**Kick-off: twin-rotor agricultural spray drone**

Spraying contractors on small and terraced fields want an aircraft that does a tractor's work where no tractor can go, and that one crew can run all day from a pickup. We will build a twin-rotor crop spraying drone for them, 2,000 a year. It is a middle-priced working tool: cost matters, but so does a lost spraying day.

**What it must do**
- Carry 20 kg of payload, with room for 16 litres of liquid.
- Fly 9 minutes on one battery while the load is sprayed out evenly.
- Spray up to 10 L/min in all. The operator sets droplet size separately from flow.
- Hold its height over the crop, see obstacles ahead and send the pilot a picture.
- Keep flying under control if the spray system has an electrical fault.

**Handling**
- At most 32 kg with battery and no liquid, so that two people can lift it.
- At most 3.1 m across the turning rotors.
- Packs without tools to 1.1 m wide, for a pickup bed.
- Battery and liquid are exchanged in the field without tools. The filling mouth is at least 90 mm clear, for pouring from buckets.
- A damaged blade is replaced at the field's edge with hand tools.

**Surroundings**
- 0 to 40 °C, dust, farm chemicals and daily washing down. Electrical units to IP67.
- 48 V supply, to suit our customers' chargers.

**Our shop**
We make moulded plastic and light-alloy equipment, and buy in motors, gear sets, sensors and battery packs. We have no composite lay-up, and final assembly is a small crew with hand tools and presses, so please keep adjustment and fitting work low.

The designer's answer:

**What two rotors have to lift**

I budget 28 kg for the aircraft with its battery. With 20 kg of payload that makes 48 kg, or 235 N per rotor in hover. For climbing and gusts I want about 1.6 times that, 377 N, and I size the structure for it.

Hover power falls as the rotor grows. A 47 inch rotor (1,194 mm) sweeps 1.12 m², so its ideal power is 235^1.5 / √(2 × 1.225 × 1.12) = 2.2 kW. Taking 0.7 from battery to air, both rotors need 6.2 kW, or 130 A at 48 V. If the load leaves evenly, the mean mass is 38 kg and hover takes 6.2 × (38/48)^1.5 = 4.4 kW. Spraying adds 0.8 kW and the controls 0.2 kW. I plan on 5.6 kW, which over 9 minutes is 840 Wh, and choose a 960 Wh pack.

A 36 inch rotor would raise hover power by 31 %, and the flight would then need about 1,040 Wh. Filling the 3.1 m span with 1.34 m rotors would save 11 %, but moves each rotor 74 mm outward and adds 15 % to the bending at the arm's root. I stay at 47 inches.

Even if all of a rotor's 3.1 kW reached its shaft, that would be 15 N m at 2,000 rpm. The direct-drive outrunner is rated at 16 N m, with 25 N m at peak, so there is no gearbox to maintain. At 85 rpm/V the peak takes about 220 A in the phases. The speed controller gives 200 A steadily and 250 A for ten seconds, so full thrust is for seconds only.

**Steering by tilting**

Roll comes from unequal thrust. Pitch and yaw could come from cyclic blade control, but that puts a swashplate and many wearing joints in the spray. I tilt each motor fore and aft by 30° instead: together for pitch, opposed for yaw.

A servo in line with the tilt axis would carry rotor loads in its gearbox, or stand beside the motor and lengthen the tip by its 76 mm case. Mine sits 48 mm below. Two equal 40 mm cranks and a link copy its angle to the tilt shaft. That shaft has its own sealed bearings, 83 mm apart, which take thrust and the gyroscopic moment of tilting, so the gearbox sees torque alone.

The thrust line crosses the tilt axis, which leaves inertia, gusts and the gyroscopic moment of rolling for the servo. Its 0.3 N m motor through a 100:1 strain wave set gives 21 N m at peak after losses; the gear set is rated at 7.8 N m. At 30° the link carries 21 / (0.04 × cos 30°) = 606 N, or 11 MPa on its polymer bushes.

The liquid must stay near the tilt line. Where the battery sits, 137 mm behind it, 20 kg would shift the balance by 57 mm. About 0.3 m below the axis, that costs 11° of tilt just to hover. So the tank takes the middle, the battery goes behind it, and the nose with its electronics balances the battery.

**An arm that folds**

Folding down fails: the rotor is 0.49 m out from a joint only 387 mm above the ground. The arms swing back by 80° about upright pins. The rotor centres then lie 347 mm from the middle, and with the blades folded forward the width is about 0.95 m.

The arm is 6061-T6 tube, 50 × 1.5 mm. Just outside the fitting at its inner end the full-thrust moment is 377 N × 0.437 m = 165 N m, which gives 61 MPa. The 22 mm hole for the leads is near the tip, where the moment is only 52 N m.

At the fold the moment is 186 N m. If the flange faces took none of it, the 12 mm pin would carry it between lugs 57.6 mm apart: 3.2 kN each, and 214 MPa of bending in steel 420 hardened to 800 MPa. A 10 mm pin would bear 370 MPa, which leaves little for fatigue once the latch's pull is added. The latch stops the arm from folding. Its worst case is full thrust tilted back: 188 N × 0.493 m over 50 mm, or 1.9 kN. That is 33 MPa in its 6 mm pin. A thumb screw draws the flanges together, and its point sits in a seat so that the hook cannot lift.

Four M6 screws hold each root fitting. The outer pair sees about 2.7 kN a screw, so limiters and flanged inserts clamp the joint metal to metal; nylon in between would creep.

**Blades**

8,000 blades a year suit injection moulding in PA6-GF30. Each needs a solid root, 14 mm thick at the eye, and one shot that thick would freeze with voids. I mould a 5.6 mm core first and the blade over it. A disc spring presses each pivot with 330 N. At a friction of 0.2, two faces of 10 mm mean radius hold 1.3 N m, enough to stay put and light enough to fold by hand. The pivot screw comes out upward with the hub in place.

**From tank to droplet**

A boom of pressure nozzles ties droplet size to flow, and would have to fold as well. I hang one rotary atomiser under each arm tip. Disc speed sets the droplets and pump speed the flow. At 16,000 rpm the 64 mm disc's rim runs at 54 m/s; throwing off 5 L/min takes 0.143 N m, or 240 W of the motor's 300 W. The liquid passes round the motor first and cools it.

Peristaltic pumps keep chemicals inside a tube. A 10 mm bore on a 27.4 mm radius displaces 13.5 mL a turn, 6.1 L/min at 450 rpm. Where the three rollers flatten the tube, about 28 % of that is lost, which leaves 4.4.

The tank is blow moulded in HDPE, 3 mm thick, with threaded necks and a moulded foot welded on. A 3 mm breather passes 10 L/min of air at about 0.7 kPa. Tank and battery drop into wells, each under an acetal catch. A barb stands through the catch's window, so a pull stretches two legs (300 N / 53 mm² = 6 MPa) and does not open it.

**Making and wiring it**

A welded tube frame would need separate housings and much handwork. Two moulded nylon shells, 3.2 mm thick, form the wells, shoulders and cable ways at once. Fold fittings, cheeks, motor bases and bells are die-cast and machined at their seats. The tip clamp is hollow, so it is cast in a gravity die over a sand core. Servo case and motor cradle are sawn from extruded profile.

The speed controllers sit in the rotors' wash: 56 W × 0.9 K/W above 40 °C gives 90 °C. Leads and hose run inside the arm with three loose turns, about 160 mm of slack where folding draws 80. Couplings at the root let an arm come off. Flight and spray systems have separate fused supplies and separate CAN buses. On the spray side the radars could be lost with it, so they have a fused converter of their own on the flight supply, a third bus, and plugs with their own key.

The lower shell takes skids, pumps and root fittings. The upper shell closes over them, with the battery socket already in it. Then come the nose, built on its own deck, the finished arms, and the propellers. Tank and battery drop in next, and their catches are screwed on last. In the servo, a tube anvil backs the first output bearing through the empty seal bore, so pressing in the shaft does not load the balls.

**Against the brief**

- Payload 20 kg: hover torque is within the motor's rating, and just reaches it at the mass estimated below; lift to be tested. Tank 16 L: to be checked by filling.
- 9 minutes: missed with a safe landing reserve. At the budgeted mass it takes 840 of 960 Wh on paper, to be flown. Hovering fully loaded throughout, at 6.2 + 0.2 kW, would take all 960 Wh and leave no reserve. The controller therefore lands it by charge left, not by time. At the 31.9 kg estimated below only 50 Wh would remain to land with. Holding back a tenth would take a pack of about 1,020 Wh; at the present pack's 143 Wh/kg that is 0.4 kg more, and 32.3 kg in all.
- 10 L/min: missed. Less the rollers' share, two pumps give about 8.8 L/min. A 12:1 gear instead of 14:1 would turn them at 525 rpm and just reach 10. Then to be calibrated. Droplet size has its own control; its range is to be tested.
- Height, obstacles, picture: terrain radar, front radar and camera are fitted; to be flown.
- Spray fault: separate supplies and buses keep the flight controls and both radars alive, and as the radars have a converter and a bus to themselves, a shorted radar lead can't stop the flight controls; to be tested by forcing faults.
- Mass 32 kg: 28 kg budgeted, to be weighed. With aluminium tube and glass-filled nylon a first estimate is 30.7 kg for the pieces and 1.2 kg for leads and hoses, 31.9 kg in all, which leaves hardly any margin. The lock switches and tilt stops still to come must fit into the last 0.1 kg, or weight must be saved elsewhere. At that mass 9 minutes would take about 910 of the 960 Wh, and hover all of the motors' rated 16 N m; full thrust would be 1.5 times the loaded weight, not 1.6.
- Span 3.1 m: met, 2.80 m. Packed width 1.1 m: met, about 0.95 m, without tools.
- Exchange without tools: met; two hoses and the sensor plug are pulled before the tank lifts. Mouth 90 mm: met, 100 mm.
- Blade change with hand tools: met, with a key and a spanner.
- 0 to 40 °C: the speed controller reaches 90 °C by calculation, but its permitted temperature isn't listed and must be asked of its maker. The heating of pack and lift motors is still to be calculated, and all of it to be tested. IP67: the electrical units are sealed, potted or bought to it, the battery pack, the antennas and the level sensor among them. The exception is the lamps' boards, which are only varnished and must be potted. The lift motors are open, so their stators are potted; as potting can cost cooling, they are ordered with 16 N m as potted. All to be tested; the shells themselves drain.
- Farm chemicals: not shown. Solvents and oils in sprays can attack the PC-ABS hood and tip covers, the PC lenses and the EPDM pump tubes; each must be checked against the customers' chemicals, or change its material.
- 48 V: met, 13 cells × 3.7 V = 48 V; whether the customers' chargers suit 13 cells and the pack's plug must be asked. Middle price: not costed, which has to be done before release.

Weak spots that remain: the motors' peak, 25 N m at 2,500 rpm each, draws about 320 A with losses, for seconds, through a battery socket rated at 250 A, and 160 A through each arm's 150 A couplings, so heating there needs a test. Socket and couplings are ordered with 320 A and 160 A guaranteed for ten seconds, as the speed controllers' peak is; hover takes only 130 A and 65 A, or 145 A and 73 A at the mass estimated above. The pack and its plug carry the same 320 A, but are listed without any current, and if the pack's protection cuts off in the air, the aircraft falls. The hinge pin needs a fatigue test with the rotor tilted back, when the latch's pull adds to its load. No sensor confirms that an arm is locked, only the controller limits the tilt, and losing one rotor loses the aircraft. A switch on each lock must block starting while it is open, and solid end stops must bound the tilt; both needs are missed. Two rotors can't cure the last, so a distance from people must be worked out: the crew clears the field and that far around it, and the controller keeps the aircraft over the field itself.

**Open points**

These six hold up the drone's release, and the model that follows has no answer to them yet. To be worked out:
- Arm locks: a switch that tells whether hook and thumb screw are both home, and a sealed way for its lead into the hub.
- Tilt: end stops that can take a hit. At 30 rpm the servo's rotor alone brings about 0.4 J through its gear set, and the case's screws stand where the cranks could meet a stop.
- Landing reserve: about 1,010 Wh within the present pack's 6.7 kg, or at least 0.3 kg saved elsewhere for a heavier pack.
- Distance from people: how far a falling aircraft and a thrown blade can reach.
- Pumps' gear: whether a 12:1 gear, which lowers the rated torque from 1.4 to 1.2 N m, still turns the rollers; if not, a wider tube or a stronger motor.
- Pack's current: a pack whose cells, plug and protection give the rotors 145 A steadily and 320 A for ten seconds, with 22 A more for spraying and controls, and what it weighs.

design.py (build123d, millimetres) builds the pieces and their assembly, and ends with product, the parts list, where each made piece names the folder of its shop programs. Part 1 of 5:

FILE: design.py
"""Twin-rotor crop spraying drone: two tilting 47 inch rotors, a 16 litre tank, two pumps and two rotary atomisers."""

import math
from collections import defaultdict, namedtuple
from contextlib import contextmanager
from functools import cache
from itertools import combinations

from build123d import *


# ---------------------------------------------------------------- main sizes (x to the aircraft's left, nose toward -y)
ROTOR_X, ROTOR_Y, TILT_Z = 805, -5, 618  # where the rotor's shaft meets the tilt axis
TILT_POSE, TILT_RANGE = 4, 30  # the rotors lean back by 4 degrees; travel each way from upright
FOLD = (322, -105, 387)  # middle of the face at which an arm folds
SWEEP, DIHEDRAL = 12, 13.5
FOLD_RANGE = 80
TUBE_D, TUBE_WALL, TUBE_FROM, TUBE_TO = 50, 1.5, 14, 440  # along the arm from the fold
DRAFT, PIN_DRAFT = 1, 0.6

# frame
FRAME_WALL = 3.2
PART_Z, PART_RISE = 358, (222, 272)  # the seam between the shells, and where it climbs to the arm root
DECK_Z, REAR_Z, BELLY_Z = 400, 396, 312
NECK_X, NECK_Y = 104, -170  # the recess in which the nose stands
SEAT_SLOPE, BELLY_X = 7.5, 135  # the tank's V seat; where the belly starts to rise
MOUTH = 34  # from the end of a shoulder to the fold
TANK_WELL = [(-161.5, -101.5, 9), (161.5, -101.5, 9), (161.5, 23.5, 9), (-161.5, 23.5, 9)]
BATTERY_Y, BATTERY_W, BATTERY_D = 132, 200, 120
MAST, MAST_D, MAST_Z = (198, -175), 40, 415
WHIP, WHIP_D, WHIP_Z = (246, -111), 26, 308

# skids: each is a flat loop that leans in; its corners as (y, height in its plane)
SKID_D, SKID_WALL, SKID_X, SKID_Z, SKID_LEAN, SKID_R = 22, 1.5, 239, 14, 12, 55
SKID_PATH = [(-116, 262), (-290, 132), (-186, 0), (466, 0), (146, 232)]
SLEEVE_D, SLEEVE_L, SLEEVES = 28, 34, (-135, -54, 196, 276)

# tank
TANK_WALL, TANK_R, TANK_FILLET = 3, 8, 1.5
TANK_X, TANK_FRONT, TANK_REAR, TANK_SHOULDER, TANK_TOP = 221, -112, 66, 480, 510
SUMP_X, SUMP_FRONT, SUMP_REAR, SUMP_Z = 160, -100, 22, 95
TANK_SEAM, TANK_SEAT_X = -10, 130
TANK_GROOVES, GROOVE_R, GROOVE_DEPTH = (40, 112, -40, -112), 22, 16  # they keep the sump's rear wall from bulging into the well
FILLER_X, FILLER_D, VENT_X, PORT_D = 158, 110, -100, 44

# nose: laid out along the hood's slope, as (x, along it, square to it)
NOSE_TIP, NOSE_SLOPE = (0, -440, 298), 34
HOOD_WALL, HOOD_FOOT = 2.4, -215
HOOD_ROWS = [  # along; crown; shoulder, waist and ledge as (x, height); foot x
    (-2, 2, 54, -11, 66, -40, 67, -46, 87), (2, 7.5, 56, -9, 68, -40, 69, -46, 89), (14, 16, 61, -5, 73, -41, 74, -47, 92),
    (46, 24, 67, -1, 79, -42, 82, -52, 96), (110, 24, 74, 0, 85, -38, 93, -62, 99), (166, 19, 78, -3, 89, -38, 96, -64, 102),
    (254, 5, 77, -12, 94, -48, 98, -66, 104), (320, -12, 72, -24, 97, -62, 99, -72, 105), (372, -31, 66, -39, 97, -72, 99, -80, 105)]
HOOD_EDGE = [(-12, -1), (8, -1, 9), (16, -148, 8), (80, -194, 4), (86, -188, 4), (88, -160, 30), (106, -65, 8), (152, -30, 10), (164, -7, 5), (254, -15, 6), (297, -71, 6), (338, -75, 5), (363, -34), (380, -10)]
RADAR, RADAR_D, RADAR_L = (0, -348, 175), 76, 152

BOSS_Z = FOLD[2] - 3.5  # the shells are screwed together at the level of the root fittings' ears
FRAME_SCREWS = [(122, -142), (188, -52), (140, 48), (78, 220)]
ROOT_BOLTS = [(-62, 33.5), (-62, -33.5), (-104, 28.5), (-104, -28.5)]
DECK_SCREWS, NOSE_STAY = [(22, -132), (48, -132)], (0, -156)  # the nose is held on top of the front beam and under it
SOCKET_Y, PLATE_X, PLATE_SCREWS, TAIL_SCREW = 221, 100.6, [(121, 104), (121, 176)], (58, 222)
SKID_FEET, FOOT_BOLT, FOOT_T, BACKING_T = (-141, 75), (19, 18), 5, 6  # the middle of each skid socket's foot, and its screws from there

# arm fold
HINGE_Y, KNUCKLE, LUG, PIN_D, FLANGE_D = 50, 25, 7, 12, 74
LATCH, LATCH_RANGE, LATCH_PIN, SPRING_X, SPRING_Z, SPRING_L = (16, 0, 42.5), 19, 6, 30, 41, 14
SPRING_D, SPRING_WIRE, SPRING_FREE = 6, 0.7, 14.6
SOCKET_END, SLEEVE_FROM, SLEEVE_OD = 58, 388, 59
ESC_FROM, ESC_TO, ESC_HALF, ESC_Z, ESC_TOP = 318, 436, 26, 31.5, 62
ESC_SCREWS, ESC_SCREW_Z, ESC_PORT = (334, 412), 44, 364
BAND_TO, BAND_BOLT, BAND_EAR, SLIT = ESC_FROM + 24, (ESC_FROM + 12, -33), 38.5, 0.5

# tilt head: x outward along the tilt axis, z up from it
SERVO_Z, CRANK_R, SERVO_RATIO, SERVO_BORE = -48, 40, 100, 50
CASE_IN, CASE_OUT, CHEEK = -40, 36, 12
CASE_SCREWS = [(21, -27), (-21, -27), (12, -77), (-12, -77)]
TUB_IN, TUB_OUT, TUB_HALF, TUB_SEAM, TUB_TOP, TUB_SILL, TUB_WALL = -55, 48, 40.6, -124, -60, -84, 4.5
TUB_BOLTS, TUB_BOLT_Z, GRIP_HALF = (-32, 28), -72, 35
COVER_SCREWS, CAP_BOSSES = [(25, -97), (-25, -97)], [(22.5, -30), (-22.5, -30)]  # the red cover is screwed to the tip clamp below, and to the servo's cap above
BOARD_X, BOARD_SCREWS = 52, [(20, -40), (-20, -40), (20, -66), (-20, -66)]
SPLINE_X, SPLINE_PCD, FLEX_X, FLEX_PCD = -14, 44, -32, 17
CRANK_X, CRANK_PIN_X, LINK_T, BOSS_X = -83, -77.5, 6, -71

# lift motor and propeller: z up from the tilt axis
MOTOR_Z, MOTOR_D, STATOR_D, STATOR_BORE, STACK_Z, STACK = 20, 144, 132, 80, 33, 27
SLOTS, POLES, MOTOR_FEET = 36, 30, [(20, 24), (-20, 24), (-20, -24), (20, -24)]
BELL_Z, HUB_Z, HUB_T, HUB_SCREW, PIVOT_R, BLADE_T, WASHER_T = 66, 83, 4, 14, 62, 14, 1.6
BLADE_ROWS = [  # from the pivot; chord; pitch; thickness; leading edge forward and up
    (6, 35, 0, 13, 17.5, 0), (28, 38, 2, 13, 18.5, 0.6), (60, 58, 14, 10.5, 23, 6), (100, 92, 21, 7.6, 30, 11), (135, 106, 21, 6.2, 33, 12), (190, 100, 18.5, 5.5, 33, 12),
    (270, 85, 15, 4.6, 30, 11), (360, 67, 12, 4, 25, 10), (450, 50, 9.5, 3.2, 18, 8), (497, 41, 8, 2.8, 14, 6), (518, 30, 7, 2.4, 5, -1), (535, 12, 6, 2, -12, -12)]
BLADE_EYE, BLADE_BORE, BLADE_RANGE = 38, 10, (-124, 131)

# spray system: the stalk's z points up it, from the arm's axis
STALK_AT, STALK_ROLL, STALK_D, FACET, BLOCK_Z, POD_Z = 484, 32, 20, 30, -58, -324
BLOCK_SCREWS, FEED_X, DISC_Z, DISC_D = (26, 50), -25, -63, 64
PUMP, PUMP_Z, TRACK_R, HOSE_D, ROLLER_D, ROLLER_R, PUMP_DEPTH = (43, -144), 217, 35, 15, 18, 21.8, 48  # the rollers squeeze the tube's two walls by a sixth
PUMP_EARS = [polar(43, 125), polar(43, 235), (49, 0)]

# leads and hoses, by their outside diameter
POWER_LEAD, DELIVERY_HOSE, SUCTION_HOSE, PUSH_IN = 7, 8, 10, 14  # the lead has 10 mm2 of copper in silicone; a hose goes so far into a push-in fitting
COAX_LEAD = 2.8
LEADS = {"flight supply": 7, "spray supply": 9, "atomiser": 6, "servo": 5, "pump": 5, "sensor": 4, "radar": 4}

# electronics in the nose
DECK_T, DECK_W, DECK_HALF, DECK_FRONT, DECK_SIDE, DECK_R = 2.5, -77, 56, 40, 62, 2.5
NOSE_SCREWS, HOOD_SCREW, PEG_U, BEZEL_SCREW, CAMERA_W = [(92, -92), (222, -92)], (70, -168), 236, (40, -93), -46
BOX_U, BOX_SCREW, CARD, CARD_SCREW = 172, (47, 58), (76, 112), (33, 51)
RADAR_SCREWS = [polar(28, 35), polar(28, 80)]

# ---------------------------------------------------------------- frames of reference
X, Y, Z = Vector(1, 0, 0), Vector(0, 1, 0), Vector(0, 0, 1)
NOSE = Pos(NOSE_TIP) * Rot(NOSE_SLOPE, 0, 0)
ROOT = Pos(FOLD) * Rot(0, 0, SWEEP)
RAKE = Rot(0, -DIHEDRAL, 0)
ARM = ROOT * RAKE
HEAD = Pos(ROTOR_X, ROTOR_Y, TILT_Z)
SKID = Pos(SKID_X, 0, SKID_Z) * Rot(0, -SKID_LEAN, 0) * Plane.YZ.location
ALONG_X, ALONG_Y = Plane.YZ.location, Plane.XZ.location  # sketches in (y, z) drawn out along +x, and in (x, z) along -y
HERE = Location()
STALK = ARM * Pos(STALK_AT, 0, 0) * Rot(STALK_ROLL, 0, 0)
TILTED = Rot(-TILT_POSE, 0, 0)
SERVO = Pos(0, 0, SERVO_Z) * ALONG_X
IN_HEAD, IN_NOSE = HEAD.inverse(), NOSE.inverse()
OVER = Rot(180, 0, 0)


def tan(degrees):
    return math.tan(math.radians(degrees))


def polar(r, degrees):
    return r * math.cos(math.radians(degrees)), r * math.sin(math.radians(degrees))


def ring_of(count, r, start=0):
    return [polar(r, start + 360 * k / count) for k in range(count)]


def corners(a, b):
    return [(a, b), (-a, b), (-a, -b), (a, -b)]


def both(points):
    """Points and their mirror images in x; for an outline, in the order that closes it."""
    return [*points, *((-p[0], *p[1:]) for p in reversed(points) if p[0])]


def spot(frame, *p):
    return (frame * Pos(*p)).position


def way(frame, v):
    return spot(frame, *v) - frame.position


def facing(p, direction):
    """The place at p whose z points in that direction."""
    return Plane(Vector(*p), z_dir=Vector(*direction)).location


# ---------------------------------------------------------------- sketches and features
def outline(points):
    """A closed sketch through corners (x, y), or (x, y, r) where the corner is rounded."""
    edges, ends = [], []
    for before, corner, after in zip(points[-1:] + points[:-1], points, points[1:] + points[:1]):
        c = Vector(*corner[:2])
        if len(corner) < 3 or not corner[2]:
            ends.append((c, c))
            continue
        a, b = (Vector(*before[:2]) - c).normalized(), (Vector(*after[:2]) - c).normalized()
        half, r = math.radians(a.get_angle(b)) / 2, corner[2]
        ends.append((c + a * (r / math.tan(half)), c + b * (r / math.tan(half))))
        edges.append(Edge.make_three_point_arc(ends[-1][0], c + (a + b).normalized() * (r / math.sin(half) - r), ends[-1][1]))
    edges += [Edge.make_line(p[1], q[0]) for p, q in zip(ends, ends[1:] + ends[:1]) if (p[1] - q[0]).length > 1e-6]
    return Face(Wire(edges))


def inset(points, by):
    """The corners of an outline moved inward."""
    turn = math.copysign(1, sum(p[0] * q[1] - q[0] * p[1] for p, q in zip(points, points[1:] + points[:1])))
    out = []
    for before, corner, after in zip(points[-1:] + points[:-1], points, points[1:] + points[:1]):
        c = Vector(*corner[:2])
        a, b = (c - Vector(*before[:2])).normalized(), (Vector(*after[:2]) - c).normalized()
        moved = c + Z.cross(a + b) * (turn * by / (1 + a.dot(b)))
        out.append((moved.X, moved.Y, *(r and max(r - by * math.copysign(1, turn * a.cross(b).Z), 0.5) for r in corner[2:])))
    return out


def rect(x0, x1, y0, y1, r=0):
    return [(x0, y0, r), (x1, y0, r), (x1, y1, r), (x0, y1, r)]


def disc(d, x=0, y=0):
    return Face(Wire.make_circle(d / 2, Plane((x, y, 0))))


def slot(long, wide):
    return rect(-wide / 2, wide / 2, -long / 2, long / 2, wide / 2)


def sketch(shape, z, toward, at):
    face = outline(shape) if isinstance(shape, list) else shape
    return at * Pos(0, 0, z) * (face if face.normal_at().Z * toward > 0 else -face)


def prism(shape, z0, z1, draft=0, at=HERE):
    """A sketch drawn out from z0 to z1, narrowing by the draft."""
    face = sketch(shape, z0, z1 - z0, at)
    along = face.normal_at() * abs(z1 - z0)
    return Solid.extrude_taper(face, along, draft) if draft else Solid.extrude(face, along)


def pad(shape, z0, z1, draft=0, at=HERE, mode=Mode.ADD):
    extrude(sketch(shape, z0, z1 - z0, at), abs(z1 - z0), taper=draft, mode=mode)


def pocket(shape, z0, z1, draft=0, at=HERE):
    pad(shape, z0, z1, draft, at, Mode.SUBTRACT)


def rod(d, z0, z1, draft=0, at=HERE):
    """A round pin of diameter d at z0, narrowing toward z1 by the draft."""
    return turned([(0, z0), (d / 2, z0), (d / 2 - abs(z1 - z0) * tan(draft), z1), (0, z1)], at)


def core_pin(d, mouth, floor, at=HERE):
    """The room of a cored hole that has the diameter d halfway in."""
    return rod(d + abs(floor - mouth) * tan(PIN_DRAFT), mouth, floor, PIN_DRAFT, at)


def turned(profile, at=HERE):
    """The solid of a profile (r, z) about z."""
    return at * Solid.revolve(ALONG_Y * outline(profile), 360, Axis.Z)


def spin(profile, at=HERE, mode=Mode.ADD):
    revolve(at * ALONG_Y * outline(profile), Axis(at.position, way(at, Z)), mode=mode)


def cut(*solids):
    add(list(solids), mode=Mode.SUBTRACT)


def rib(a, b, thick, z0, z1, draft=0.5, at=HERE):
    """A wall from a to b, thickest at z0."""
    run = Vector(*b) - Vector(*a)
    tip = thick / 2 - abs(z1 - z0) * tan(draft)
    place = at * Plane(Vector(*a), x_dir=Z.cross(run), z_dir=run).location
    return prism([(-thick / 2, z0), (thick / 2, z0), (tip, z1), (-tip, z1)], 0, run.length, at=place)


def faceted(points, wall=0, r=0, open_to=None):
    """The convex body with flat facets over the given corners, its edges rounded by r.
    With wall: the room inside it. On the side open_to it runs on past the corners, to be trimmed at the seam."""
    points, facets, planes = [tuple(map(float, p)) for p in points], [], []
    dot = lambda a, b: a[0] * b[0] + a[1] * b[1] + a[2] * b[2]
    cross = lambda a, b: (a[1] * b[2] - a[2] * b[1], a[2] * b[0] - a[0] * b[2], a[0] * b[1] - a[1] * b[0])
    for a, b, c in combinations(points, 3):
        n = cross([q - p for p, q in zip(a, b)], [q - p for p, q in zip(a, c)])
        if (size := math.sqrt(dot(n, n))) > 1e-3:
            for sign in (size, -size):
                m = tuple(v / sign for v in n)
                if all(dot(m, p) < dot(m, a) + 1e-5 for p in points) and not (open_to and dot(m, open_to) > 0.004):
                    facets.append((size, m, dot(m, a) - max(wall, r)))
    for _, n, d in sorted(facets, reverse=True):
        if all(dot(n, m) < 0.99997 for m, _ in planes):
            planes.append((n, d))
    planes += [(open_to, max(dot(open_to, p) for p in points) + 6 + wall)] if open_to else []
    found = []
    for (a, p), (b, q), (c, s) in combinations(planes, 3):
        if abs(det := dot(a, cross(b, c))) > 1e-7:
            v = [(p * i + q * j + s * k) / det for i, j, k in zip(cross(b, c), cross(c, a), cross(a, b))]
            if all(dot(n, v) < d + 1e-8 for n, d in planes) and all(math.dist(v, u) > 1e-6 for u in found):
                found.append(v)
    faces = []
    for n, d in planes:
        if len(rim := [Vector(*v) for v in found if abs(dot(n, v) - d) < 1e-7]) > 2:
            flat = Plane(sum(rim, Vector()) / len(rim), z_dir=n)
            faces.append(Face(Wire.make_polygon(sorted(rim, key=lambda v: math.atan2((v - flat.origin).dot(flat.y_dir), (v - flat.origin).dot(flat.x_dir))))))
    body = Solid(Shell(faces))
    return body.offset_3d([], r - wall, kind=Kind.ARC) if r > wall else body


def between(rows, at):
    """The row at that first value, on smooth curves through the given rows that never overshoot them."""
    rates = [[(v - u) / (b[0] - a[0]) for u, v in zip(a, b)] for a, b in zip(rows, rows[1:])]
    slopes = [rates[0], *([2 * p * q / (p + q) if p * q > 0 else 0 for p, q in zip(a, b)] for a, b in zip(rates, rates[1:])), rates[-1]]
    k = min(max(sum(r[0] <= at for r in rows) - 1, 0), len(rows) - 2)
    h = rows[k + 1][0] - rows[k][0]
    t = (at - rows[k][0]) / h
    return [(1 + 2 * t) * (1 - t) ** 2 * a + t * (1 - t) ** 2 * h * p + t * t * (3 - 2 * t) * b + t * t * (t - 1) * h * q for a, b, p, q in zip(rows[k], rows[k + 1], slopes[k], slopes[k + 1])]


def well(shape, narrow, wide, grow=0, draft=DRAFT, at=HERE):
    """An opening that has that outline at one level and widens toward the other."""
    return prism(inset(shape, -grow - abs(wide - narrow) * tan(draft)), wide, narrow, draft, at)


def around(points, z=0, frame=HERE, turn=HERE):
    return [frame * Pos(*p[:2], z) * turn for p in points]


# what is cut into a casting or moulding afterwards; each starts at its place and goes in against that place's z
Cut = namedtuple("Cut", "kind at d depth inner lead", defaults=[0, 0])
PITCH = {2: 0.4, 2.5: 0.45, 3: 0.5, 4: 0.7, 5: 0.8, 6: 1, 8: 1.25}
POINT = 0.3  # a drill's point, as a share of its diameter
LEAD_IN = 0.5  # the chamfer at the mouth of a seat and on the end of a spigot


def cuts(kind, places, d, depth, inner=0, lead=0):
    """A "mill" faces a circle, round a spigot of diameter inner; a "fork" and a pair of "flats" are d wide and run inner along x."""
    return [Cut(kind, at, d, depth, inner, lead) for at in (places if isinstance(places, list) else [places])]


def machine(features):
    for kind, at, d, depth, inner, lead in features:
        r = d / 2
        mouth = [(r + lead, 1), (r + lead, 0), (r, -lead)] if lead and not inner else [(r, 1)]
        if kind == "tap":
            core, end = r - PITCH[d] / 2, depth + 3 * PITCH[d]
            spin([(0, 1), (r, 1), (r, -depth), (core, -depth), (core, -end), (0, -end - 2 * POINT * core)], at, Mode.SUBTRACT)
        elif kind in ("drill", "ream"):
            spin([(0, 1), *mouth, (r, -depth), (0, -depth - POINT * d)], at, Mode.SUBTRACT)
        elif kind in ("fork", "flats"):
            for y in [(-r, r)] if kind == "fork" else [(r, r + 5), (-r - 5, -r)]:
                pocket(rect(-inner / 2, inner / 2, *y), 1, -depth, at=at)
        else:
            spigot = [(inner / 2, -lead), (inner / 2 - lead, 0), (inner / 2 - lead, 1)] if lead and inner else [(inner / 2, 1)]
            spin([*mouth, (r, -depth), (inner / 2, -depth), *spigot], at, Mode.SUBTRACT)


# ---------------------------------------------------------------- the list of pieces
PIECES, MAKERS = {}, {}
BLACK, CHARCOAL, GREY, RED = "#161616 plastic", "#2a2a2c plastic", "#b4b4b6 plastic", "#e0201c plastic"
PAINTED, ANODISED = "#232325 paint", "#1c1c1e anodised"
NYLON, DIE_CAST, WROUGHT = "PA6-GF30", "aluminium A380", "aluminium 6061-T6"
SHAFT_STEEL = "stainless steel 420"  # bar that is sold quenched and tempered to 800 MPa


def listed(name, entry):
    def register(function):
        PIECES[name], MAKERS[name] = entry, cache(function)
        return MAKERS[name]
    return register


def made(name, material, finish, **more):
    return listed(name, {"folder": name.lower().replace(" ", "_"), "material": material, "finish": finish, **more})


def bought(name, sold_as, finish, grams, material="ABS", **more):
    return listed(name, {"bought": sold_as, "finish": finish, "material": material, "grams": grams, **more})


def thread(at, d, depth, male=False, pitch=None):
    return {"male": male, "d": d, "pitch": pitch or PITCH[d], "from": tuple(at.position), "to": tuple(spot(at, 0, 0, -depth))}


def mirrored(shape, plane=Plane.YZ):
    with BuildPart() as p:
        add(shape)
        mirror(about=plane, mode=Mode.REPLACE)
    return p.part


# ---------------------------------------------------------------- outer bodies; with a wall, the room inside them
def seat_z(x):
    return DECK_Z + (x - NECK_X) * tan(SEAT_SLOPE)


def belly_z(x):
    return BELLY_Z + max(x - BELLY_X, 0) * tan(SKID_LEAN)


def mouth(y, z):
    return tuple(spot(ROOT, -MOUTH - abs(z) * tan(DRAFT), y, z))


SEAM = both([(320, FOLD[2]), (PART_RISE[1], FOLD[2]), (PART_RISE[0], PART_Z)])
SHOULDER_SEAM = [(NECK_X, NECK_Y, PART_Z), (135, -208, PART_Z), (PART_RISE[0], -200, PART_Z), (PART_RISE[1], -167, FOLD[2]), mouth(-39, 0), mouth(39, 0),
                 (PART_RISE[1], -64, FOLD[2]), (PART_RISE[0], -15, PART_Z), (NECK_X, -15, PART_Z)]
SHOULDER_TOP = [(136, -206, 364), (221, -198, 377), (221, -162, 409), mouth(-38, 16), mouth(38, 16), mouth(-17, 35), mouth(17, 35), (219, -17, 402),
                *((x, y, seat_z(x)) for x, y in ((NECK_X + 2, -150), (221, -140), (260, -134), (260, -80), (212, -28), (NECK_X + 2, -28)))]
SHOULDER_BELLY = [(136, -207, 348), (221, -199, 348), mouth(-38, -16), mouth(38, -16), mouth(-17, -35), mouth(17, -35), (NECK_X + 1, -169, 330), (NECK_X + 1, -17, 330), (220, -16, 340),
                  *((x, y, belly_z(x)) for x, y in ((BELLY_X, -178), (215, -178), (215, -30), (BELLY_X, -30)))]
BEAM_SEAM = both([(150, NECK_Y, PART_Z), (150, -60, PART_Z)])
BEAM_TOP = both([(149, NECK_Y + 1, 372), (148, -150, DECK_Z), (148, -62, DECK_Z)])
BEAM_BELLY = both([(149, NECK_Y + 1, 322), (BELLY_X, NECK_Y + 2, BELLY_Z), (BELLY_X, -62, BELLY_Z)])
BAY_PLAN = both([(214, -50), (205, 100), (122, 228), (92, 246)])
BAY_SEAM = [(x, y, PART_Z) for x, y in BAY_PLAN]
BAY_TOP = [(x, y, z) for by, z in ((0.6, 388), (7, REAR_Z)) for x, y in inset(BAY_PLAN, by)]
BAY_BELLY = [(x, y, belly_z(abs(x))) for x, y in [*inset(BAY_PLAN, 1.5), *both([(BELLY_X, -48.5), (BELLY_X, 205)])]]


@cache
def frame_body(side, wall=0):
    """The frame above (1) or below (-1) its seam: a front beam, two shoulders and the bay round tank and battery."""
    shoulder, beam, bay = (SHOULDER_TOP, BEAM_TOP, BAY_TOP) if side > 0 else (SHOULDER_BELLY, BEAM_BELLY, BAY_BELLY)
    left, beam, bay = (faceted(seam + rest, wall, open_to=(0, 0, -side)) for seam, rest in ((SHOULDER_SEAM, shoulder), (BEAM_SEAM, beam), (BAY_SEAM, bay)))
    across = prism([(x, z - side * wall) for x, z in SEAM] + [(-320, PART_Z - side * 150), (320, PART_Z - side * 150)], -300, 300, at=ALONG_Y)
    return beam.fuse(left, left.mirror(Plane.YZ), bay).cut(across)


@cache
def hood_body(wall=0):
    sections, steps = [], 22
    first, last = HOOD_ROWS[0][0] + wall, HOOD_ROWS[-1][0] + wall / 4
    for k in range(steps + 1):
        u, crown, sx, sw, wx, ww, lx, lw, fx = row = between(HOOD_ROWS, first + (last - first) * (k / steps) ** 1.8)
        rate = [b - a for a, b in zip(row, between(HOOD_ROWS, u + 1))]
        top, side = wall * math.hypot(1, rate[1]), wall * math.hypot(1, rate[4])
        crown, sx, sw, wx, lx, fx, foot = crown - top, sx - side * 0.8, sw - top * 0.75, wx - side * 1.08, lx - side * 1.05, fx - side, HOOD_FOOT - wall
        arch = [(0.985 * sx, sw + 0.1 * (crown - sw)), (0.86 * sx, sw + 0.48 * (crown - sw)), (0.48 * sx, sw + 0.86 * (crown - sw)), (0, crown)]
        flank = [(x, u, w) for x, w in both([(sx + 1.2, sw - 2), (wx, ww), (lx, lw), (fx, foot)])]
        top_edge = Edge.make_spline([Vector(x, u, w) for x, w in both([(sx + 1.2, sw - 2), *arch[1:]])], parameters=[0, 0.6, 1.6, 3, 4.4, 5.4, 6])
        sections.append(Wire([*(Edge.make_line(a, b) for a, b in zip(flank, flank[1:])), top_edge]))
    return Solid.make_loft(sections)


def hood_trim():
    return prism([*HOOD_EDGE, (380, HOOD_FOOT - 20), (-12, HOOD_FOOT - 20)], -130, 130, at=ALONG_X)


NOSE_SIDE = [(-412, 280), (-385, 322), (-300, 382), (-232, 418), (-174, 410), (-174, 300), (-236, 184), (-352, 183)]
NOSE_FLANK = [(62, -404, 278), (63, -380, 312), (72, -300, 372), (72, -234, 408), (74, -178, 402), (82, -178, 300), (84, -239, 188), (81, -349, 187), (80, -356, 204)]
CHEEK_SIDE = [(-306, 345), (-298, 383), (-232, 424), (-173, 412), (-173, 296), (-226, 198), (-262, 262)]
CHEEK_FLANK = [(78, -296, 378), (76, -232, 421), (90, -288, 346), (100, -246, 346), (99, -200, 400), (92, -177, 404), (100, -177, 300), (100, -208, 266), (86, -226, 206), (80, -260, 264)]


@cache
def nose_body(wall=0):
    """The left half of the nose under the hood, with its cheek."""
    main, cheek = (faceted([(0, y, z) for y, z in side] + flank, wall, open_to=(-1, 0, 0)) for side, flank in ((NOSE_SIDE, NOSE_FLANK), (CHEEK_SIDE, CHEEK_FLANK)))
    return main.fuse(cheek).split(Plane.YZ.offset(-wall), Keep.TOP)


@cache
def tank_body(wall=0):
    plan = [(174, TANK_FRONT), (TANK_X - 1, -70), (TANK_X, TANK_SEAM), (TANK_X - 2, TANK_REAR)]
    top = [(150, -80, TANK_TOP - 2), (200, -48, TANK_TOP - 1), (206, TANK_SEAM, TANK_TOP), (200, 48, TANK_TOP - 1.5)]
    head = [*((x, y, TANK_SHOULDER) for x, y in plan), *((x, y, seat_z(x)) for x, y in plan), *((TANK_SEAT_X, y, seat_z(TANK_SEAT_X)) for y in (TANK_FRONT, TANK_REAR)), *top]
    plan = [(SUMP_X - 12, SUMP_FRONT), (SUMP_X - 1.5, SUMP_FRONT + 10), (SUMP_X, TANK_SEAM), (SUMP_X - 1, SUMP_REAR)]
    sump = [(x, y, z) for x, y in plan for z in (SUMP_Z, 450)]
    recess = [(92, SUMP_FRONT - 14, 60), (50, -72, 60), (50, -72, 345), (92, SUMP_FRONT - 14, 385)]
    groove = turned([(0, 60), (GROOVE_R + wall, 60), (GROOVE_R + wall, 350 + wall / 4, 30 + wall), (0, 390 + 2 * wall)], Pos(0, SUMP_REAR - GROOVE_DEPTH + GROOVE_R) * Rot(0, 0, 90))
    root, tip = (BARB_HALF + 0.8, -8, BARB_Z + 0.2), (BARB_HALF, BARB_OUT, BARB_Z - 0.1)
    barb = [(out, s * half, z) for half, out, z in (root, tip, (*tip[:2], BARB_Z - 6), (*root[:2], BARB_Z - 30)) for s in (1, -1)]
    head = faceted(both(head), wall, TANK_R).fuse(CATCHES["tank"] * faceted(barb, wall, 2))
    return head.fuse(faceted(both(sump), wall, TANK_R).cut(faceted(both(recess), -wall, TANK_R), *(Pos(x, 0, 0) * groove for x in TANK_GROOVES)))


def bent(points, r):
    """The centre line of a tube that is bent round those corners."""
    line = Wire.make_polygon([Vector(*p) for p in points], close=False)
    return line.fillet_2d(r, [v for v in line.vertices() if all((Vector(v) - Vector(*p)).length > 1 for p in (points[0], points[-1]))])


# ---------------------------------------------------------------- standard parts
HEADS = {"ISO4762": {2: (3.8, 2), 2.5: (4.5, 2.5), 3: (5.5, 3), 4: (7, 4), 5: (8.5, 5), 6: (10, 6)}, "ISO7380": {3: (5.7, 1.65), 4: (7.6, 2.2), 5: (9.5, 2.75), 6: (10.5, 3.3)},
         "TAPPING": {2.2: (4.2, 1.8), 2.9: (5.5, 2.4), 3.5: (6.6, 2.9), 4.2: (8, 3.5)}}
NUTS = {3: (5.5, 4), 4: (7, 5), 5: (8, 6.2), 6: (10, 7)}  # ISO 10511
SHOULDER_SCREWS = {8: (6, 11, 13, 5.5)}  # ISO 7379: thread, its length, head, its height
BEARINGS = {684: (4, 9, 4), 686: (6, 13, 5), 6901: (12, 24, 6), 6001: (12, 28, 8), 6003: (17, 35, 10)}
FLOATING_BEARINGS = (686, 6901)
SEALED_BEARINGS = (6001, 6003, 6901)  # spray and wash water reach the tilt shaft and the lift motor


def hexagon(across):
    return ring_of(6, across / math.sqrt(3))


def make_screw(standard, d, length):
    head, high = HEADS[standard][d]
    crown = [(head / 2, 0.9 * high), (0.45 * head, high)] if standard == "ISO4762" else [(head / 2, 0.15 * high), (0.43 * head, 0.55 * high), (0.24 * head, high)]
    tip = [(0.1 * d, -length), (d / 2, 0.8 * d - length)] if standard == "TAPPING" else [(0.38 * d, -length), (d / 2, 0.12 * d - length)]
    with BuildPart() as p:
        spin([(0, -length), *tip, (d / 2, 0), (head / 2, 0), *crown, (0, high)])
        pocket(hexagon(0.8 * d if standard == "ISO4762" else 0.6 * d), high, 0.45 * high)
    return p.part


def make_nut(d):
    across, high = NUTS[d]
    with BuildPart() as p:
        pad(hexagon(across), 0, 0.7 * high)
        pad(disc(0.93 * across), 0, high)
        pocket(disc(d), 0, high)
    return p.part


def make_ring(bore, outside, z0, z1):
    with BuildPart() as p:
        pad(disc(outside), z0, z1)
        if bore:
            pocket(disc(bore), z0, z1)
    return p.part


def make_grommet(bore, outside, length, lip=1, holes=((0, 0),)):
    """A flanged rubber bush; the face that its flange bears on is z = 0."""
    r = outside / 2
    with BuildPart() as p:
        spin([(0, 1), (r + lip, 1), (r + lip, 0), (r, 0), (r, -length), (0, -length)])
        for c in holes:
            pocket(disc(bore, *c), 1, -length)
    return p.part


def standard(name, sold_as, shape, **more):
    if name not in PIECES:
        listed(name, {"bought": sold_as, **more})(shape)
    return name


def cap_screw(d, length):
    return standard(f"Cap screw M{d}x{length}, thread lock", f"ISO4762 M{d}x{length}", lambda: make_screw("ISO4762", d, length), material="stainless steel 304", finish="blackened steel")


def button_screw(d, length):
    locking = "nylon patch" if d < 5 or length <= 10 else "thread lock"  # the small ones bear on covers, which liquid lock would crack
    return standard(f"Button screw M{d}x{length}, {locking}", f"ISO7380 M{d}x{length}", lambda: make_screw("ISO7380", d, length), material="stainless steel 304", finish="stainless steel")


def black_screw(d, length):
    return standard(f"Black button screw M{d}x{length}, thread lock", f"ISO7380 M{d}x{length}", lambda: make_screw("ISO7380", d, length), material="stainless steel 304", finish="blackened steel")


def tapping_screw(d, length):
    return standard(f"Tapping screw {d}x{length}", f"TAPPING {d}x{length}", lambda: make_screw("TAPPING", d, length), material="stainless steel 304", finish="blackened steel")


def nut(d):
    return standard(f"Lock nut M{d}", f"ISO10511 M{d}", lambda: make_nut(d), material="stainless steel 304", finish="blackened steel")


INSERTS = {5: (6.4, 8, 0), 6: (8, 10, 11)}  # heat-set inserts: the hole that they are sold for, length, flange


def insert_hole(d, mouth, floor, at):
    return rod(INSERTS[d][0] + 0.1, mouth, floor, PIN_DRAFT, at)


def insert(d):
    hole, length, flange = INSERTS[d]

    def shape():
        with BuildPart() as p:
            add(rod(hole + 0.16, 0, -length, PIN_DRAFT))
            if flange:
                pad(disc(flange), 0, -1)
            pocket(disc(d), 0, -length)
        return p.part
    return standard(f"Insert M{d}", f"{'flanged ' if flange else ''}heat-set insert M{d} x {length}, knurled, for a hole of {hole:g}", shape, material="brass C360", finish="brass", threads=[thread(HERE, d, length)])


LIMITER_D, LIMITER_HEAD, WELL_FLOOR = 10, 1.2, 4


@bought("Compression limiter", "headed compression limiter M6, 10 x 4, head 14", "zinc steel", 2.5, "steel C45")
def make_compression_limiter():
    with BuildPart() as p:
        spin([(3.3, LIMITER_HEAD), (7, LIMITER_HEAD), (7, 0), (LIMITER_D / 2 + 0.02, 0), (LIMITER_D / 2 + 0.02, 0.3 - WELL_FLOOR), (LIMITER_D / 2 - 0.2, -WELL_FLOOR), (3.3, -WELL_FLOOR)])
    return p.part


Panel = namedtuple("Panel", "d pitch flange behind barrel across nut")  # a socket that is put through a wall from inside; z = 0 is the wall's inner face
PANELS = {"M12": Panel(12, 1, 16, 6.8, 12, 14, 2.6), "M8": Panel(8, 1, 11, 2.6, 11, 10, 2.2), "SMA": Panel(6.35, 0.706, 9, 2.6, 11, 8, 2)}
PLUG_GRIP, PLUG_END, BOOT_L = 5.5, 14, 27  # how far a plug is screwed on; where its lead leaves, over the socket's end


def panel_socket(size, use, sold_as, tails=()):
    s = PANELS[size]

    def shape():
        with BuildPart() as p:
            spin([(0, -s.behind), (s.flange / 2, -s.behind), (s.flange / 2, 0), (s.d / 2, 0), (s.d / 2, s.barrel), (0, s.barrel)])
            for tail in tails:
                add(tail)
        return p.part
    return standard(f"{use} socket", sold_as, shape, material="brass C360", finish="nickel", grams=round(s.d ** 2 / 14), threads=[thread(Pos(0, 0, s.barrel), s.d, s.barrel, True, s.pitch)])


def panel_nut(size):
    s = PANELS[size]

    def shape():
        with BuildPart() as p:
            pad(hexagon(s.across), 0, s.nut)
            pocket(disc(s.d), 0, s.nut)
        return p.part
    return standard(f"Socket nut {size}", f"lock nut for an {size} panel socket", shape, material="brass C360", finish="nickel", threads=[thread(Pos(0, 0, s.nut), s.d, s.nut, pitch=s.pitch)])


def lead_plug(size, use, sold_as, lead, angled=False):
    """It is moulded onto its lead; z = 0 is the socket's end."""
    s = PANELS[size]
    r = s.d / 2 + 1.3

    def shape():
        with BuildPart() as p:
            spin([(s.d / 2, -PLUG_GRIP), (r, -PLUG_GRIP), (r, 4), (r - 0.6, 4), (r - 0.6, PLUG_END + 6 if angled else 8), *([(0, PLUG_END + 6)] if angled else [(lead / 2 + 1, PLUG_END), (0, PLUG_END)]), (0, 0), (s.d / 2, 0)])
            if angled:
                pad(disc(lead + 2.6, 0, PLUG_END), 0, -BOOT_L, at=ALONG_Y)
        return p.part
    return standard(f"{use} plug", sold_as, shape, material="PBT-GF30", finish=BLACK, grams=round(s.d ** 2 / 10), threads=[thread(HERE, s.d, PLUG_GRIP, pitch=s.pitch)])


def spring_pin(length):
    """Drawn as fitted; free, it is 4.3 across."""
    return standard(f"Spring pin 4x{length}", f"coiled spring pin ISO 8748 4 x {length}", lambda: make_ring(2.2, 4.06, 0, length), material="stainless steel 420", finish="stainless steel")


def cable_seal(d):
    return standard(f"Cable seal {d:g}", f"cable seal {d:g} x {d + 1.7:g}", lambda: make_grommet(d, d + 1.7, 3, 0.3), material="rubber EPDM", finish="black rubber")


def bearing(number):
    bore, outside, width = BEARINGS[number]
    race, balls = bore / 2 + 0.16 * (outside - bore), 0.1 * (outside - bore)
    sold_as, more = (f"BEARING {number}-2RS", {"material": "bearing steel 100Cr6", "finish": "steel"}) if number in SEALED_BEARINGS else (f"BEARING {number}", {})
    if number not in FLOATING_BEARINGS:
        return (standard(f"Bearing {number} inner ring", sold_as, lambda: make_ring(bore, 2 * race, 0, width), **more),
                standard(f"Bearing {number} outer ring", sold_as, lambda: make_ring(2 * race + 0.6, outside, 0, width), **more))
    track = lambda gap: [(race + 10 * gap, 0), (race + 10 * gap, width / 3 - gap), (race + balls + 10 * gap, width / 3 - gap), (race + balls + 10 * gap, 2 * width / 3 + gap), (race + 10 * gap, 2 * width / 3 + gap), (race + 10 * gap, width)]

    def outer():
        with BuildPart() as p:
            spin([*track(0.03), (outside / 2, width), (outside / 2, 0)])
        return p.part
    return (standard(f"Bearing {number} inner ring", sold_as, lambda: lathe_part(track(0), bore), **more), standard(f"Bearing {number} outer ring", sold_as, outer, **more))


def shoulder_screw(d, length):
    m, threaded, head, high = SHOULDER_SCREWS[d]

    def shape():
        with BuildPart() as p:
            spin([(0, -length - threaded), (m / 2, -length - threaded), (m / 2, -length), (d / 2 - 0.015, -length), (d / 2 - 0.015, 0), (head / 2, 0), (head / 2, high), (0, high)])
            pocket(hexagon(d / 2), high, 0.45 * high)
        return p.part
    return standard(f"Shoulder screw {d}x{length}, thread lock", f"shoulder screw ISO 7379 {d} x {length}, M{m}, class 12.9, black zinc flake", shape, material="alloy steel 42CrMo4", finish="blackened steel",
                    threads=[thread(Pos(0, 0, -length), m, threaded, True)])


WASHER = standard("Washer M6", "ISO7089 M6", lambda: make_ring(6.4, 12, 0, WASHER_T), material="stainless steel 304", finish="blackened steel")
WIDE_T = 1.2
WIDE_WASHER = standard("Wide washer M5", "plain washer ISO 7093 5.3 x 15 x 1.2", lambda: make_ring(5.3, 15, 0, WIDE_T), material="stainless steel 304", finish="stainless steel")
FRICTION_WASHER = standard("Friction washer", "thrust washer 8.4 x 28 x 1.6, nylon", lambda: make_ring(8.4, 28, 0, WASHER_T), material="PA6", finish=BLACK)
SEALING_T = 0.5
SEALING_WASHER = standard("Sealing washer M3", "NYLON M3", lambda: make_ring(3.2, 7, 0, SEALING_T))
MAGNET = standard("Encoder magnet", "MAGNET 6x3", lambda: make_ring(0, 6, 0, 3))  # magnetised across its diameter


@listed("Clinch nut M4", {"bought": "CLINCH M4"})
def make_clinch_nut():
    with BuildPart() as p:
        spin([(2, -0.9), (2.7, -0.9), (2.7, 0), (3.95, 0), (3.95, 2), (2, 2)])
    return p.part


@listed("Pin clip", {"bought": "DIN6799 8", "material": "stainless steel 304", "finish": "stainless steel"})
def make_pin_clip():
    with BuildPart() as p:
        add(make_ring(8, 16, 0, 1))
        pocket([(0, 0), (9, -7), (9, 7)], 0, 1)
        pocket(rect(0, 9, -3.3, 3.3), 0, 1)
    return p.part


# ---------------------------------------------------------------- frame
BATTERY_WELL = inset(rect(-BATTERY_W / 2, BATTERY_W / 2, BATTERY_Y - BATTERY_D / 2 + 2, BATTERY_Y + BATTERY_D / 2 - 2, 7), -0.4)  # it meets the pack before the plug can bear on its socket
ROOT_SPOTS = both([tuple(spot(ROOT, x, y, 0))[:2] for x, y in ROOT_BOLTS])
ROOT_RIBS = [(ROOT_SPOTS[k], ROOT_SPOTS[k + 2]) for k in (0, 1, 4, 5)]  # from each outer bolt of an arm's root to its inner one
SOCKET_SCREWS, SOCKET_FLANGE = both([(39, 0)]), 10  # the battery's socket comes from below, with its leads on, and hangs under the deck
SKID_TOP = (belly_z(SKID_X) - SKID_Z) * math.cos(math.radians(SKID_LEAN))  # where the skids' plane meets the belly
PUMP_FEET, HOSE_PORT = both([(26.5, 0)]), (PUMP[0] + 56, PUMP[1] + TRACK_R - HOSE_D / 2)
SENSOR_PORT, TANK_PADS = (-86, TANK_FRONT - 5), both([(85, 45)])  # the pads carry the back of the tank's head
HUNG = [NOSE_STAY, *both([(PUMP[0] + x, PUMP[1]) for x, _ in PUMP_FEET])]  # what is screwed to the belly from below
CABLE_WAY = [(10, 319, 5), (62, 319, 5), (64, PART_Z), (62, 384, 5), (10, 384, 5), (8, PART_Z)]  # one each side, to the nose
# Battery and tank each have a barb that stands through the window of a catch. A catch's place is on that wall, x away from it
CATCHES = {"battery": Pos(BATTERY_W / 2 + 10, BATTERY_Y, REAR_Z), "tank": Pos(150, TANK_REAR, REAR_Z) * Rot(0, 0, 90)}
CATCH_SCREWS, BARB_Z, BARB_OUT, BARB_HALF = [(6, 27.5), (6, -27.5)], 52, 8, 8.5
BELLY_PORT, DRAIN_D, DRAINS = 11, 5, both([(112, 60), (131.5, 165), (96, 214), (0, 48)]) + [(0, -125)]  # every bay of the belly drains, and none into the tail
SHOULDER_DRAIN = (146, -111)  # through the foot of a rib
POST_D, ANTENNA_HOLE = 13, PANELS["SMA"].d + 0.25
FRAME_RIBS = [((70, -172), (70, -100)), ((146, -208), (146, -100)), ((160, 10), (214, 10)), ((100, 138), (186, 138)), ((100, 196), (130, 222)), ((60, 24), (60, 72))]


def flip_x(at, flip="x"):
    """The mirror image of a place, for a piece that is its own mirror image in that axis of its own."""
    x, z = (Vector(-v.X, v.Y, v.Z) * (-1 if name == flip else 1) for name, v in (("x", way(at, X)), ("z", way(at, Z))))
    return Plane((-at.position.X, at.position.Y, at.position.Z), x_dir=x, z_dir=z).location


def frame_shell(side, towers, rooms, posts):
    """A shell of the frame with its wells, ribs and arm mouths; towers stand on it, and posts in it."""
    far = PART_Z + side * 80
    ribs = [rib((s * a[0], a[1]), (s * b[0], b[1]), 2.6, PART_Z + side * 62, PART_Z + side * 18) for a, b in FRAME_RIBS for s in (1, -1)]
    room = frame_body(side, FRAME_WALL).cut(*(well(w, PART_Z - side * 8, far, FRAME_WALL) for w in (TANK_WELL, BATTERY_WELL)), *ribs).fuse(*rooms).cut(*posts)
    with BuildPart() as p:
        add(frame_body(side))
        add(towers)
        cut(*(well(w, PART_Z - side * 8, far) for w in (TANK_WELL, BATTERY_WELL)))
        cut(room)
        for at in (ROOT, flip_x(ROOT, "y")):
            pocket(disc(54.6), -MOUTH - 8, -MOUTH + 2, at=at * ALONG_X)
        for s in (1, -1):
            pocket([(s * x, *rest) for x, *rest in CABLE_WAY], -NECK_Y - 16, -NECK_Y + 2, at=ALONG_Y)
    return p.part


def root_rib(a, b, short, z0, z1):
    """A rib between two posts; it ends so far short of their middles."""
    step = (Vector(*b) - Vector(*a)).normalized() * short
    return rib(tuple(Vector(*a) + step), tuple(Vector(*b) - step), 3, z0, z1)


@made("Upper frame", NYLON, CHARCOAL)
def make_upper_frame():
    masts = around(both([MAST]))
    boss = lambda d, size, foot, at: rod(d, 430, foot, PIN_DRAFT, at).cut(insert_hole(size, foot, 430, at))
    posts = [boss(15.6, 6, BOSS_Z + 7, at).cut(rod(INSERTS[6][2] + 0.2, BOSS_Z + 7, BOSS_Z + 8, at=at)) for at in around(ROOT_SPOTS)] + [boss(POST_D, 5, BOSS_Z, at) for at in around(both(FRAME_SCREWS))]
    posts += [root_rib(a, b, 6.5, 425, BOSS_Z + 7.5) for a, b in ROOT_RIBS]
    small = [at for catch in CATCHES.values() for at in around(CATCH_SCREWS, -REAR_Z, catch)]
    posts += [rod(12.4, DECK_Z, DECK_Z - 11, DRAFT, at) for at in around(both(DECK_SCREWS))] + [rod(8, REAR_Z, REAR_Z - 12, DRAFT, at) for at in small]
    towers = [*((at, MAST_D + 1, 364, MAST_Z) for at in masts), *((at, 26, REAR_Z - 2, seat_z(TANK_SEAT_X)) for at in around(TANK_PADS))]
    with BuildPart() as p:
        add(frame_shell(1, [rod(d, foot, top, DRAFT, at) for at, d, foot, top in towers], [rod(d - 2 * FRAME_WALL, foot - 2, top - FRAME_WALL, DRAFT, at) for at, d, foot, top in towers], posts))
        cut(*(insert_hole(5, DECK_Z, DECK_Z - 11, at) for at in around(both(DECK_SCREWS))), *(core_pin(2.8, REAR_Z, REAR_Z - 12, at) for at in small))
        pocket(disc(10.5, *SENSOR_PORT), DECK_Z, DECK_Z - 4)
        for opening in (rect(-30.3, 30.3, -12.3, 12.3, 3), *(disc(4.5, *c) for c in SOCKET_SCREWS)):
            pocket(opening, REAR_Z, REAR_Z - 4, at=Pos(0, SOCKET_Y))
        for c in both([MAST]):
            pocket(disc(ANTENNA_HOLE, *c), MAST_Z, MAST_Z - 4)
    return p.part


FEET = [Pos(y, SKID_TOP, 0) * Rot(-90, 0, 0) for y in SKID_FEET]  # in the skid's plane, z into the belly
SKID_BOLTS = [at for foot in FEET for at in around(corners(*FOOT_BOLT), 0, SKID * foot, OVER)]
LOWER_FRAME_CUTS = cuts("drill", SKID_BOLTS + [flip_x(at) for at in SKID_BOLTS], 5.5, FRAME_WALL + 1) + cuts("drill", around(both([SHOULDER_DRAIN]), BELLY_Z, turn=OVER), 7, 11)

@cache
def lower_frame_moulding():
    wells = [(at, 14.6, LIMITER_D, 0) for at in around(ROOT_SPOTS)] + [(at, 9.6, 5.8, 3) for at in around(both(FRAME_SCREWS))]  # the smaller ones end in a cup that locates the upper shell's post
    whips, small = around(both([WHIP])), both([*PLATE_SCREWS, TAIL_SCREW])
    with BuildPart() as p:
        add(frame_shell(-1, [rod(WHIP_D + 1, 350, WHIP_Z, DRAFT, at) for at in whips], [rod(WHIP_D + 1 - 2 * FRAME_WALL, 352, WHIP_Z + FRAME_WALL, DRAFT, at) for at in whips],
                        [*(rod(12.4, BELLY_Z, BELLY_Z + 11, DRAFT, at) for at in around(HUNG)), *(rod(9, BELLY_Z, BELLY_Z + 14, DRAFT, at) for at in around(small))]))
        within = frame_body(-1, FRAME_WALL / 2) + prism(rect(-300, 300, -200, 0), PART_Z + 5, BOSS_Z)
        add([root_rib(a, b, 0, 322, BOSS_Z - 4.5) & within for a, b in ROOT_RIBS])
        for at, d, hole, cup in wells:
            add(rod(d + 7.4, BELLY_Z, BOSS_Z + cup, 0.6, at) & (frame_body(-1, FRAME_WALL / 2) + rod(30, PART_Z - 4, BOSS_Z + cup, at=at)))
            cut(rod(d + 1.4, BELLY_Z, BOSS_Z - WELL_FLOOR, 0.6, at), rod(hole, BOSS_Z - WELL_FLOOR, BOSS_Z, at=at))
            if cup:  # each is oval toward the frame's middle, so that shells which have shrunk differently still centre on each other
                cut(prism(slot(POST_D + 0.4, POST_D - 0.4), BOSS_Z + cup, BOSS_Z, 3, at * Rot(0, 0, Y.get_signed_angle(at.position, Z))))
        cut(*(insert_hole(5, BELLY_Z, BELLY_Z + 11, at) for at in around(HUNG)), *(core_pin(3.4, BELLY_Z, BELLY_Z + 14, at) for at in around(small)))
        for c in both([WHIP]):
            pocket(disc(ANTENNA_HOLE, *c), WHIP_Z, WHIP_Z + 4)
        for c in [*both([HOSE_PORT]), (0, TAIL_SCREW[1])]:
            pocket(disc(BELLY_PORT, *c), BELLY_Z, BELLY_Z + 4)
        for c in DRAINS:
            pocket(disc(DRAIN_D, *c), BELLY_Z, BELLY_Z + 4)
    return p.part


@made("Lower frame", NYLON, CHARCOAL)
def make_lower_frame():
    with BuildPart() as p:
        add(lower_frame_moulding())
        machine(LOWER_FRAME_CUTS)
    return p.part


BACKING_PLAN, BACKING_HOLE = rect(-26, 26, -24, 24, 6), 28
BACKING_CUTS = cuts("tap", around(corners(*FOOT_BOLT), BACKING_T), 5, BACKING_T + 2)


@made("Skid backing plate", WROUGHT, "aluminium")  # it lies on the belly's inside and takes the screws of a skid socket
def make_skid_backing_plate():
    with BuildPart() as p:
        pad(BACKING_PLAN, 0, BACKING_T)
        pocket(disc(BACKING_HOLE), 0, BACKING_T)
        machine(BACKING_CUTS)
    return p.part


TAIL_Z, TAIL_PLAN, TAIL_WALL = 98, rect(-48, 48, 200, 244, 8), 2.4
TERRAIN_SCREWS, TERRAIN_Z = both([(30, 0)]), TAIL_Z + 6  # the radar stands on two bosses, clear of the floor
TAIL_WINDOW, TAIL_DRAINS = rect(-24, 24, -13, 13, 4), corners(36, 10)  # it looks down through a window, by which the tail also drains


@made("Tail frame", NYLON, "#606063 plastic")
def make_tail_frame():
    x, y = TAIL_SCREW
    with BuildPart() as p:
        pad(TAIL_PLAN, BELLY_Z, TAIL_Z, 0.8)
        pad(rect(-x - 7, x + 7, y - 12, y + 12, 6), BELLY_Z, BELLY_Z - 3)
        pocket(inset(TAIL_PLAN, TAIL_WALL), BELLY_Z, TAIL_Z + TAIL_WALL, 0.8)
        for s in (1, -1):
            pocket(disc(4.5, s * x, y), BELLY_Z, BELLY_Z - 3)
        for at in around(TERRAIN_SCREWS, 0, Pos(0, y)):
            pad(disc(7.4), TAIL_Z + TAIL_WALL, TERRAIN_Z, 2, at)
            cut(core_pin(3.4, TERRAIN_Z, TAIL_Z, at))
        for opening in (TAIL_WINDOW, *(disc(DRAIN_D, *c) for c in TAIL_DRAINS)):
            pocket(opening, TAIL_Z, TAIL_Z + TAIL_WALL, at=Pos(0, y))
    return p.part


GUIDE_T, GUIDE_FLANGE = 2, 28
GUIDE_SIDE = [(86, BELLY_Z - 2 * GUIDE_T), (86, 266, 4), (134, 212, 4), (196, 218, 4), (196, BELLY_Z - 2 * GUIDE_T)]
GUIDE_HOLES = [(146, 262), (120, 280), (176, 280)]


@made("Battery guide left", "aluminium 5052-H32", "#77777a paint")
def make_battery_guide_left():
    x, t, y0, y1 = PLATE_X, GUIDE_T, GUIDE_SIDE[0][0], GUIDE_SIDE[-1][0]
    with BuildPart() as p:
        pad(GUIDE_SIDE, x, x + t, at=ALONG_X)
        pad([(x, BELLY_Z - 2 * t), (x, BELLY_Z, 2 * t), (x + GUIDE_FLANGE, BELLY_Z), (x + GUIDE_FLANGE, BELLY_Z - t), (x + t, BELLY_Z - t, t), (x + t, BELLY_Z - 2 * t)], -y1, -y0, at=ALONG_Y)
        for c in GUIDE_HOLES:
            pocket(disc(6, *c), x, x + t, at=ALONG_X)
        for c in PLATE_SCREWS:
            pocket(disc(4.5, *c), BELLY_Z - t, BELLY_Z)
    return p.part


@made("Battery guide right", "aluminium 5052-H32", "#77777a paint")
def make_battery_guide_right():
    return mirrored(make_battery_guide_left())


CATCH_GAP, CATCH_T, CATCH_HALF, CATCH_FOOT, CATCH_RANGE, CATCH_KNEE = 1, 2.4, 23, 3.6, 11, 6
CATCH_LINE = [(CATCH_GAP, 0), (CATCH_GAP, BARB_Z + 9), (BARB_OUT + 3, BARB_Z + 27)]  # its face toward the wall: the leaf, and a tab that leans out past the barb
CATCH_WINDOW, CATCH_SOLE = rect(-12, 12, CATCH_FOOT + 2, BARB_Z + 1, 1.5), rect(-32.5, 32.5, 0, CATCH_FOOT)
CATCH_PULL = Pos(CATCH_GAP, 0, 0) * Rot(0, PIN_DRAFT, 0) * ALONG_X  # it leaves its mould at a slant, so that the foot's sole is level
CATCH_SEAT = CATCH_FOOT - 0.07
CATCH_CUTS = cuts("drill", around(CATCH_SCREWS, CATCH_FOOT), 3.8, CATCH_FOOT + 1)


@cache
def catch_moulding():
    with BuildPart() as p:
        pad(strip(CATCH_LINE[::-1], CATCH_T, CATCH_KNEE), -CATCH_HALF, CATCH_HALF, at=ALONG_Y)
        add(CATCH_PULL * prism(rect(-CATCH_HALF, CATCH_HALF, -6, CATCH_LINE[-1][1] - 1.5, 4), -1, 14, DRAFT), mode=Mode.INTERSECT)
        add((CATCH_PULL * prism(inset(CATCH_SOLE, -tan(PIN_DRAFT)), -1, 12, PIN_DRAFT)).split(Plane.YZ.offset(CATCH_GAP)))
        fillet(p.edges().filter_by(Axis.Y).sort_by_distance((CATCH_GAP + CATCH_T, 0, CATCH_FOOT))[0], 1.5)
        cut(CATCH_PULL * well(CATCH_WINDOW, -1, 5, 0, PIN_DRAFT))
    return p.part


@made("Spring catch", "acetal (POM)", BLACK)
def make_spring_catch():
    """A barb pushes its tab aside on the way down, and a thumb frees it, with 8 N and at 1.1 % strain. A pull on the barb only stretches the two legs, 6 MPa at 300 N, and cannot open it"""
    return finished(catch_moulding(), CATCH_CUTS)


# ---------------------------------------------------------------- skids
def leg_end(end):
    """The place at the front (0) or rear (-1) end of a skid, z down its leg, y in the skid's plane."""
    tip, run = Vector(*SKID_PATH[end]), Vector(*SKID_PATH[1 if end == 0 else -2]) - Vector(*SKID_PATH[end])
    return Plane(tip, x_dir=Z, z_dir=run).location


LEG_DEPTH, LEG_BOLT = 46, 32
LEG_BOLTS = [leg_end(end) * Pos(0, 0, LEG_BOLT) * Rot(0, 90, 0) for end in (0, -1)]


@made("Skid", WROUGHT, "#2a2a2c paint")
def make_skid():
    path = bent(SKID_PATH, SKID_R)
    with BuildPart() as p:
        sweep(leg_end(0) * (disc(SKID_D) - disc(SKID_D - 2 * SKID_WALL)), path)
        for at in LEG_BOLTS:
            pocket(disc(5.2), -SKID_D, SKID_D, at=at)
    return p.part


SLEEVE_BORE = SKID_D - 1  # it is stretched over the tube


@made("Skid sleeve", "rubber EPDM", "#202022 rubber")
def make_skid_sleeve():
    return make_ring(SLEEVE_BORE, SLEEVE_D, -SLEEVE_L / 2, SLEEVE_L / 2)


FOOT_STOCK = 0.8


def foot_cuts(end):
    return [*cuts("mill", FEET[end] * Pos(0, 0, FOOT_STOCK), 116, FOOT_STOCK), *cuts("drill", around(corners(*FOOT_BOLT), 0, FEET[end]), 5.5, FOOT_T + 1)]


def socket_cuts(end):
    return [*cuts("ream", leg_end(end) * Pos(0, 0, LEG_DEPTH), SKID_D + 0.1, LEG_DEPTH + 2), *cuts("drill", LEG_BOLTS[end] * Pos(0, 0, 16), 5.2, 33)]


def leg_plane(end):
    """The skid's plane, with x down that leg."""
    return Plane(leg_end(end).position, x_dir=way(leg_end(end), Z), z_dir=Z).location


KEELS = (17.5, -17.5)
SOCKET_WEBS = [[(-176, SKID_TOP), (-160, 252), (-146, 236), (-104, 266), (-98, SKID_TOP)], [(36, SKID_TOP), (39, SKID_TOP - 23), (142, 228), (177, 209), (122, SKID_TOP)]]
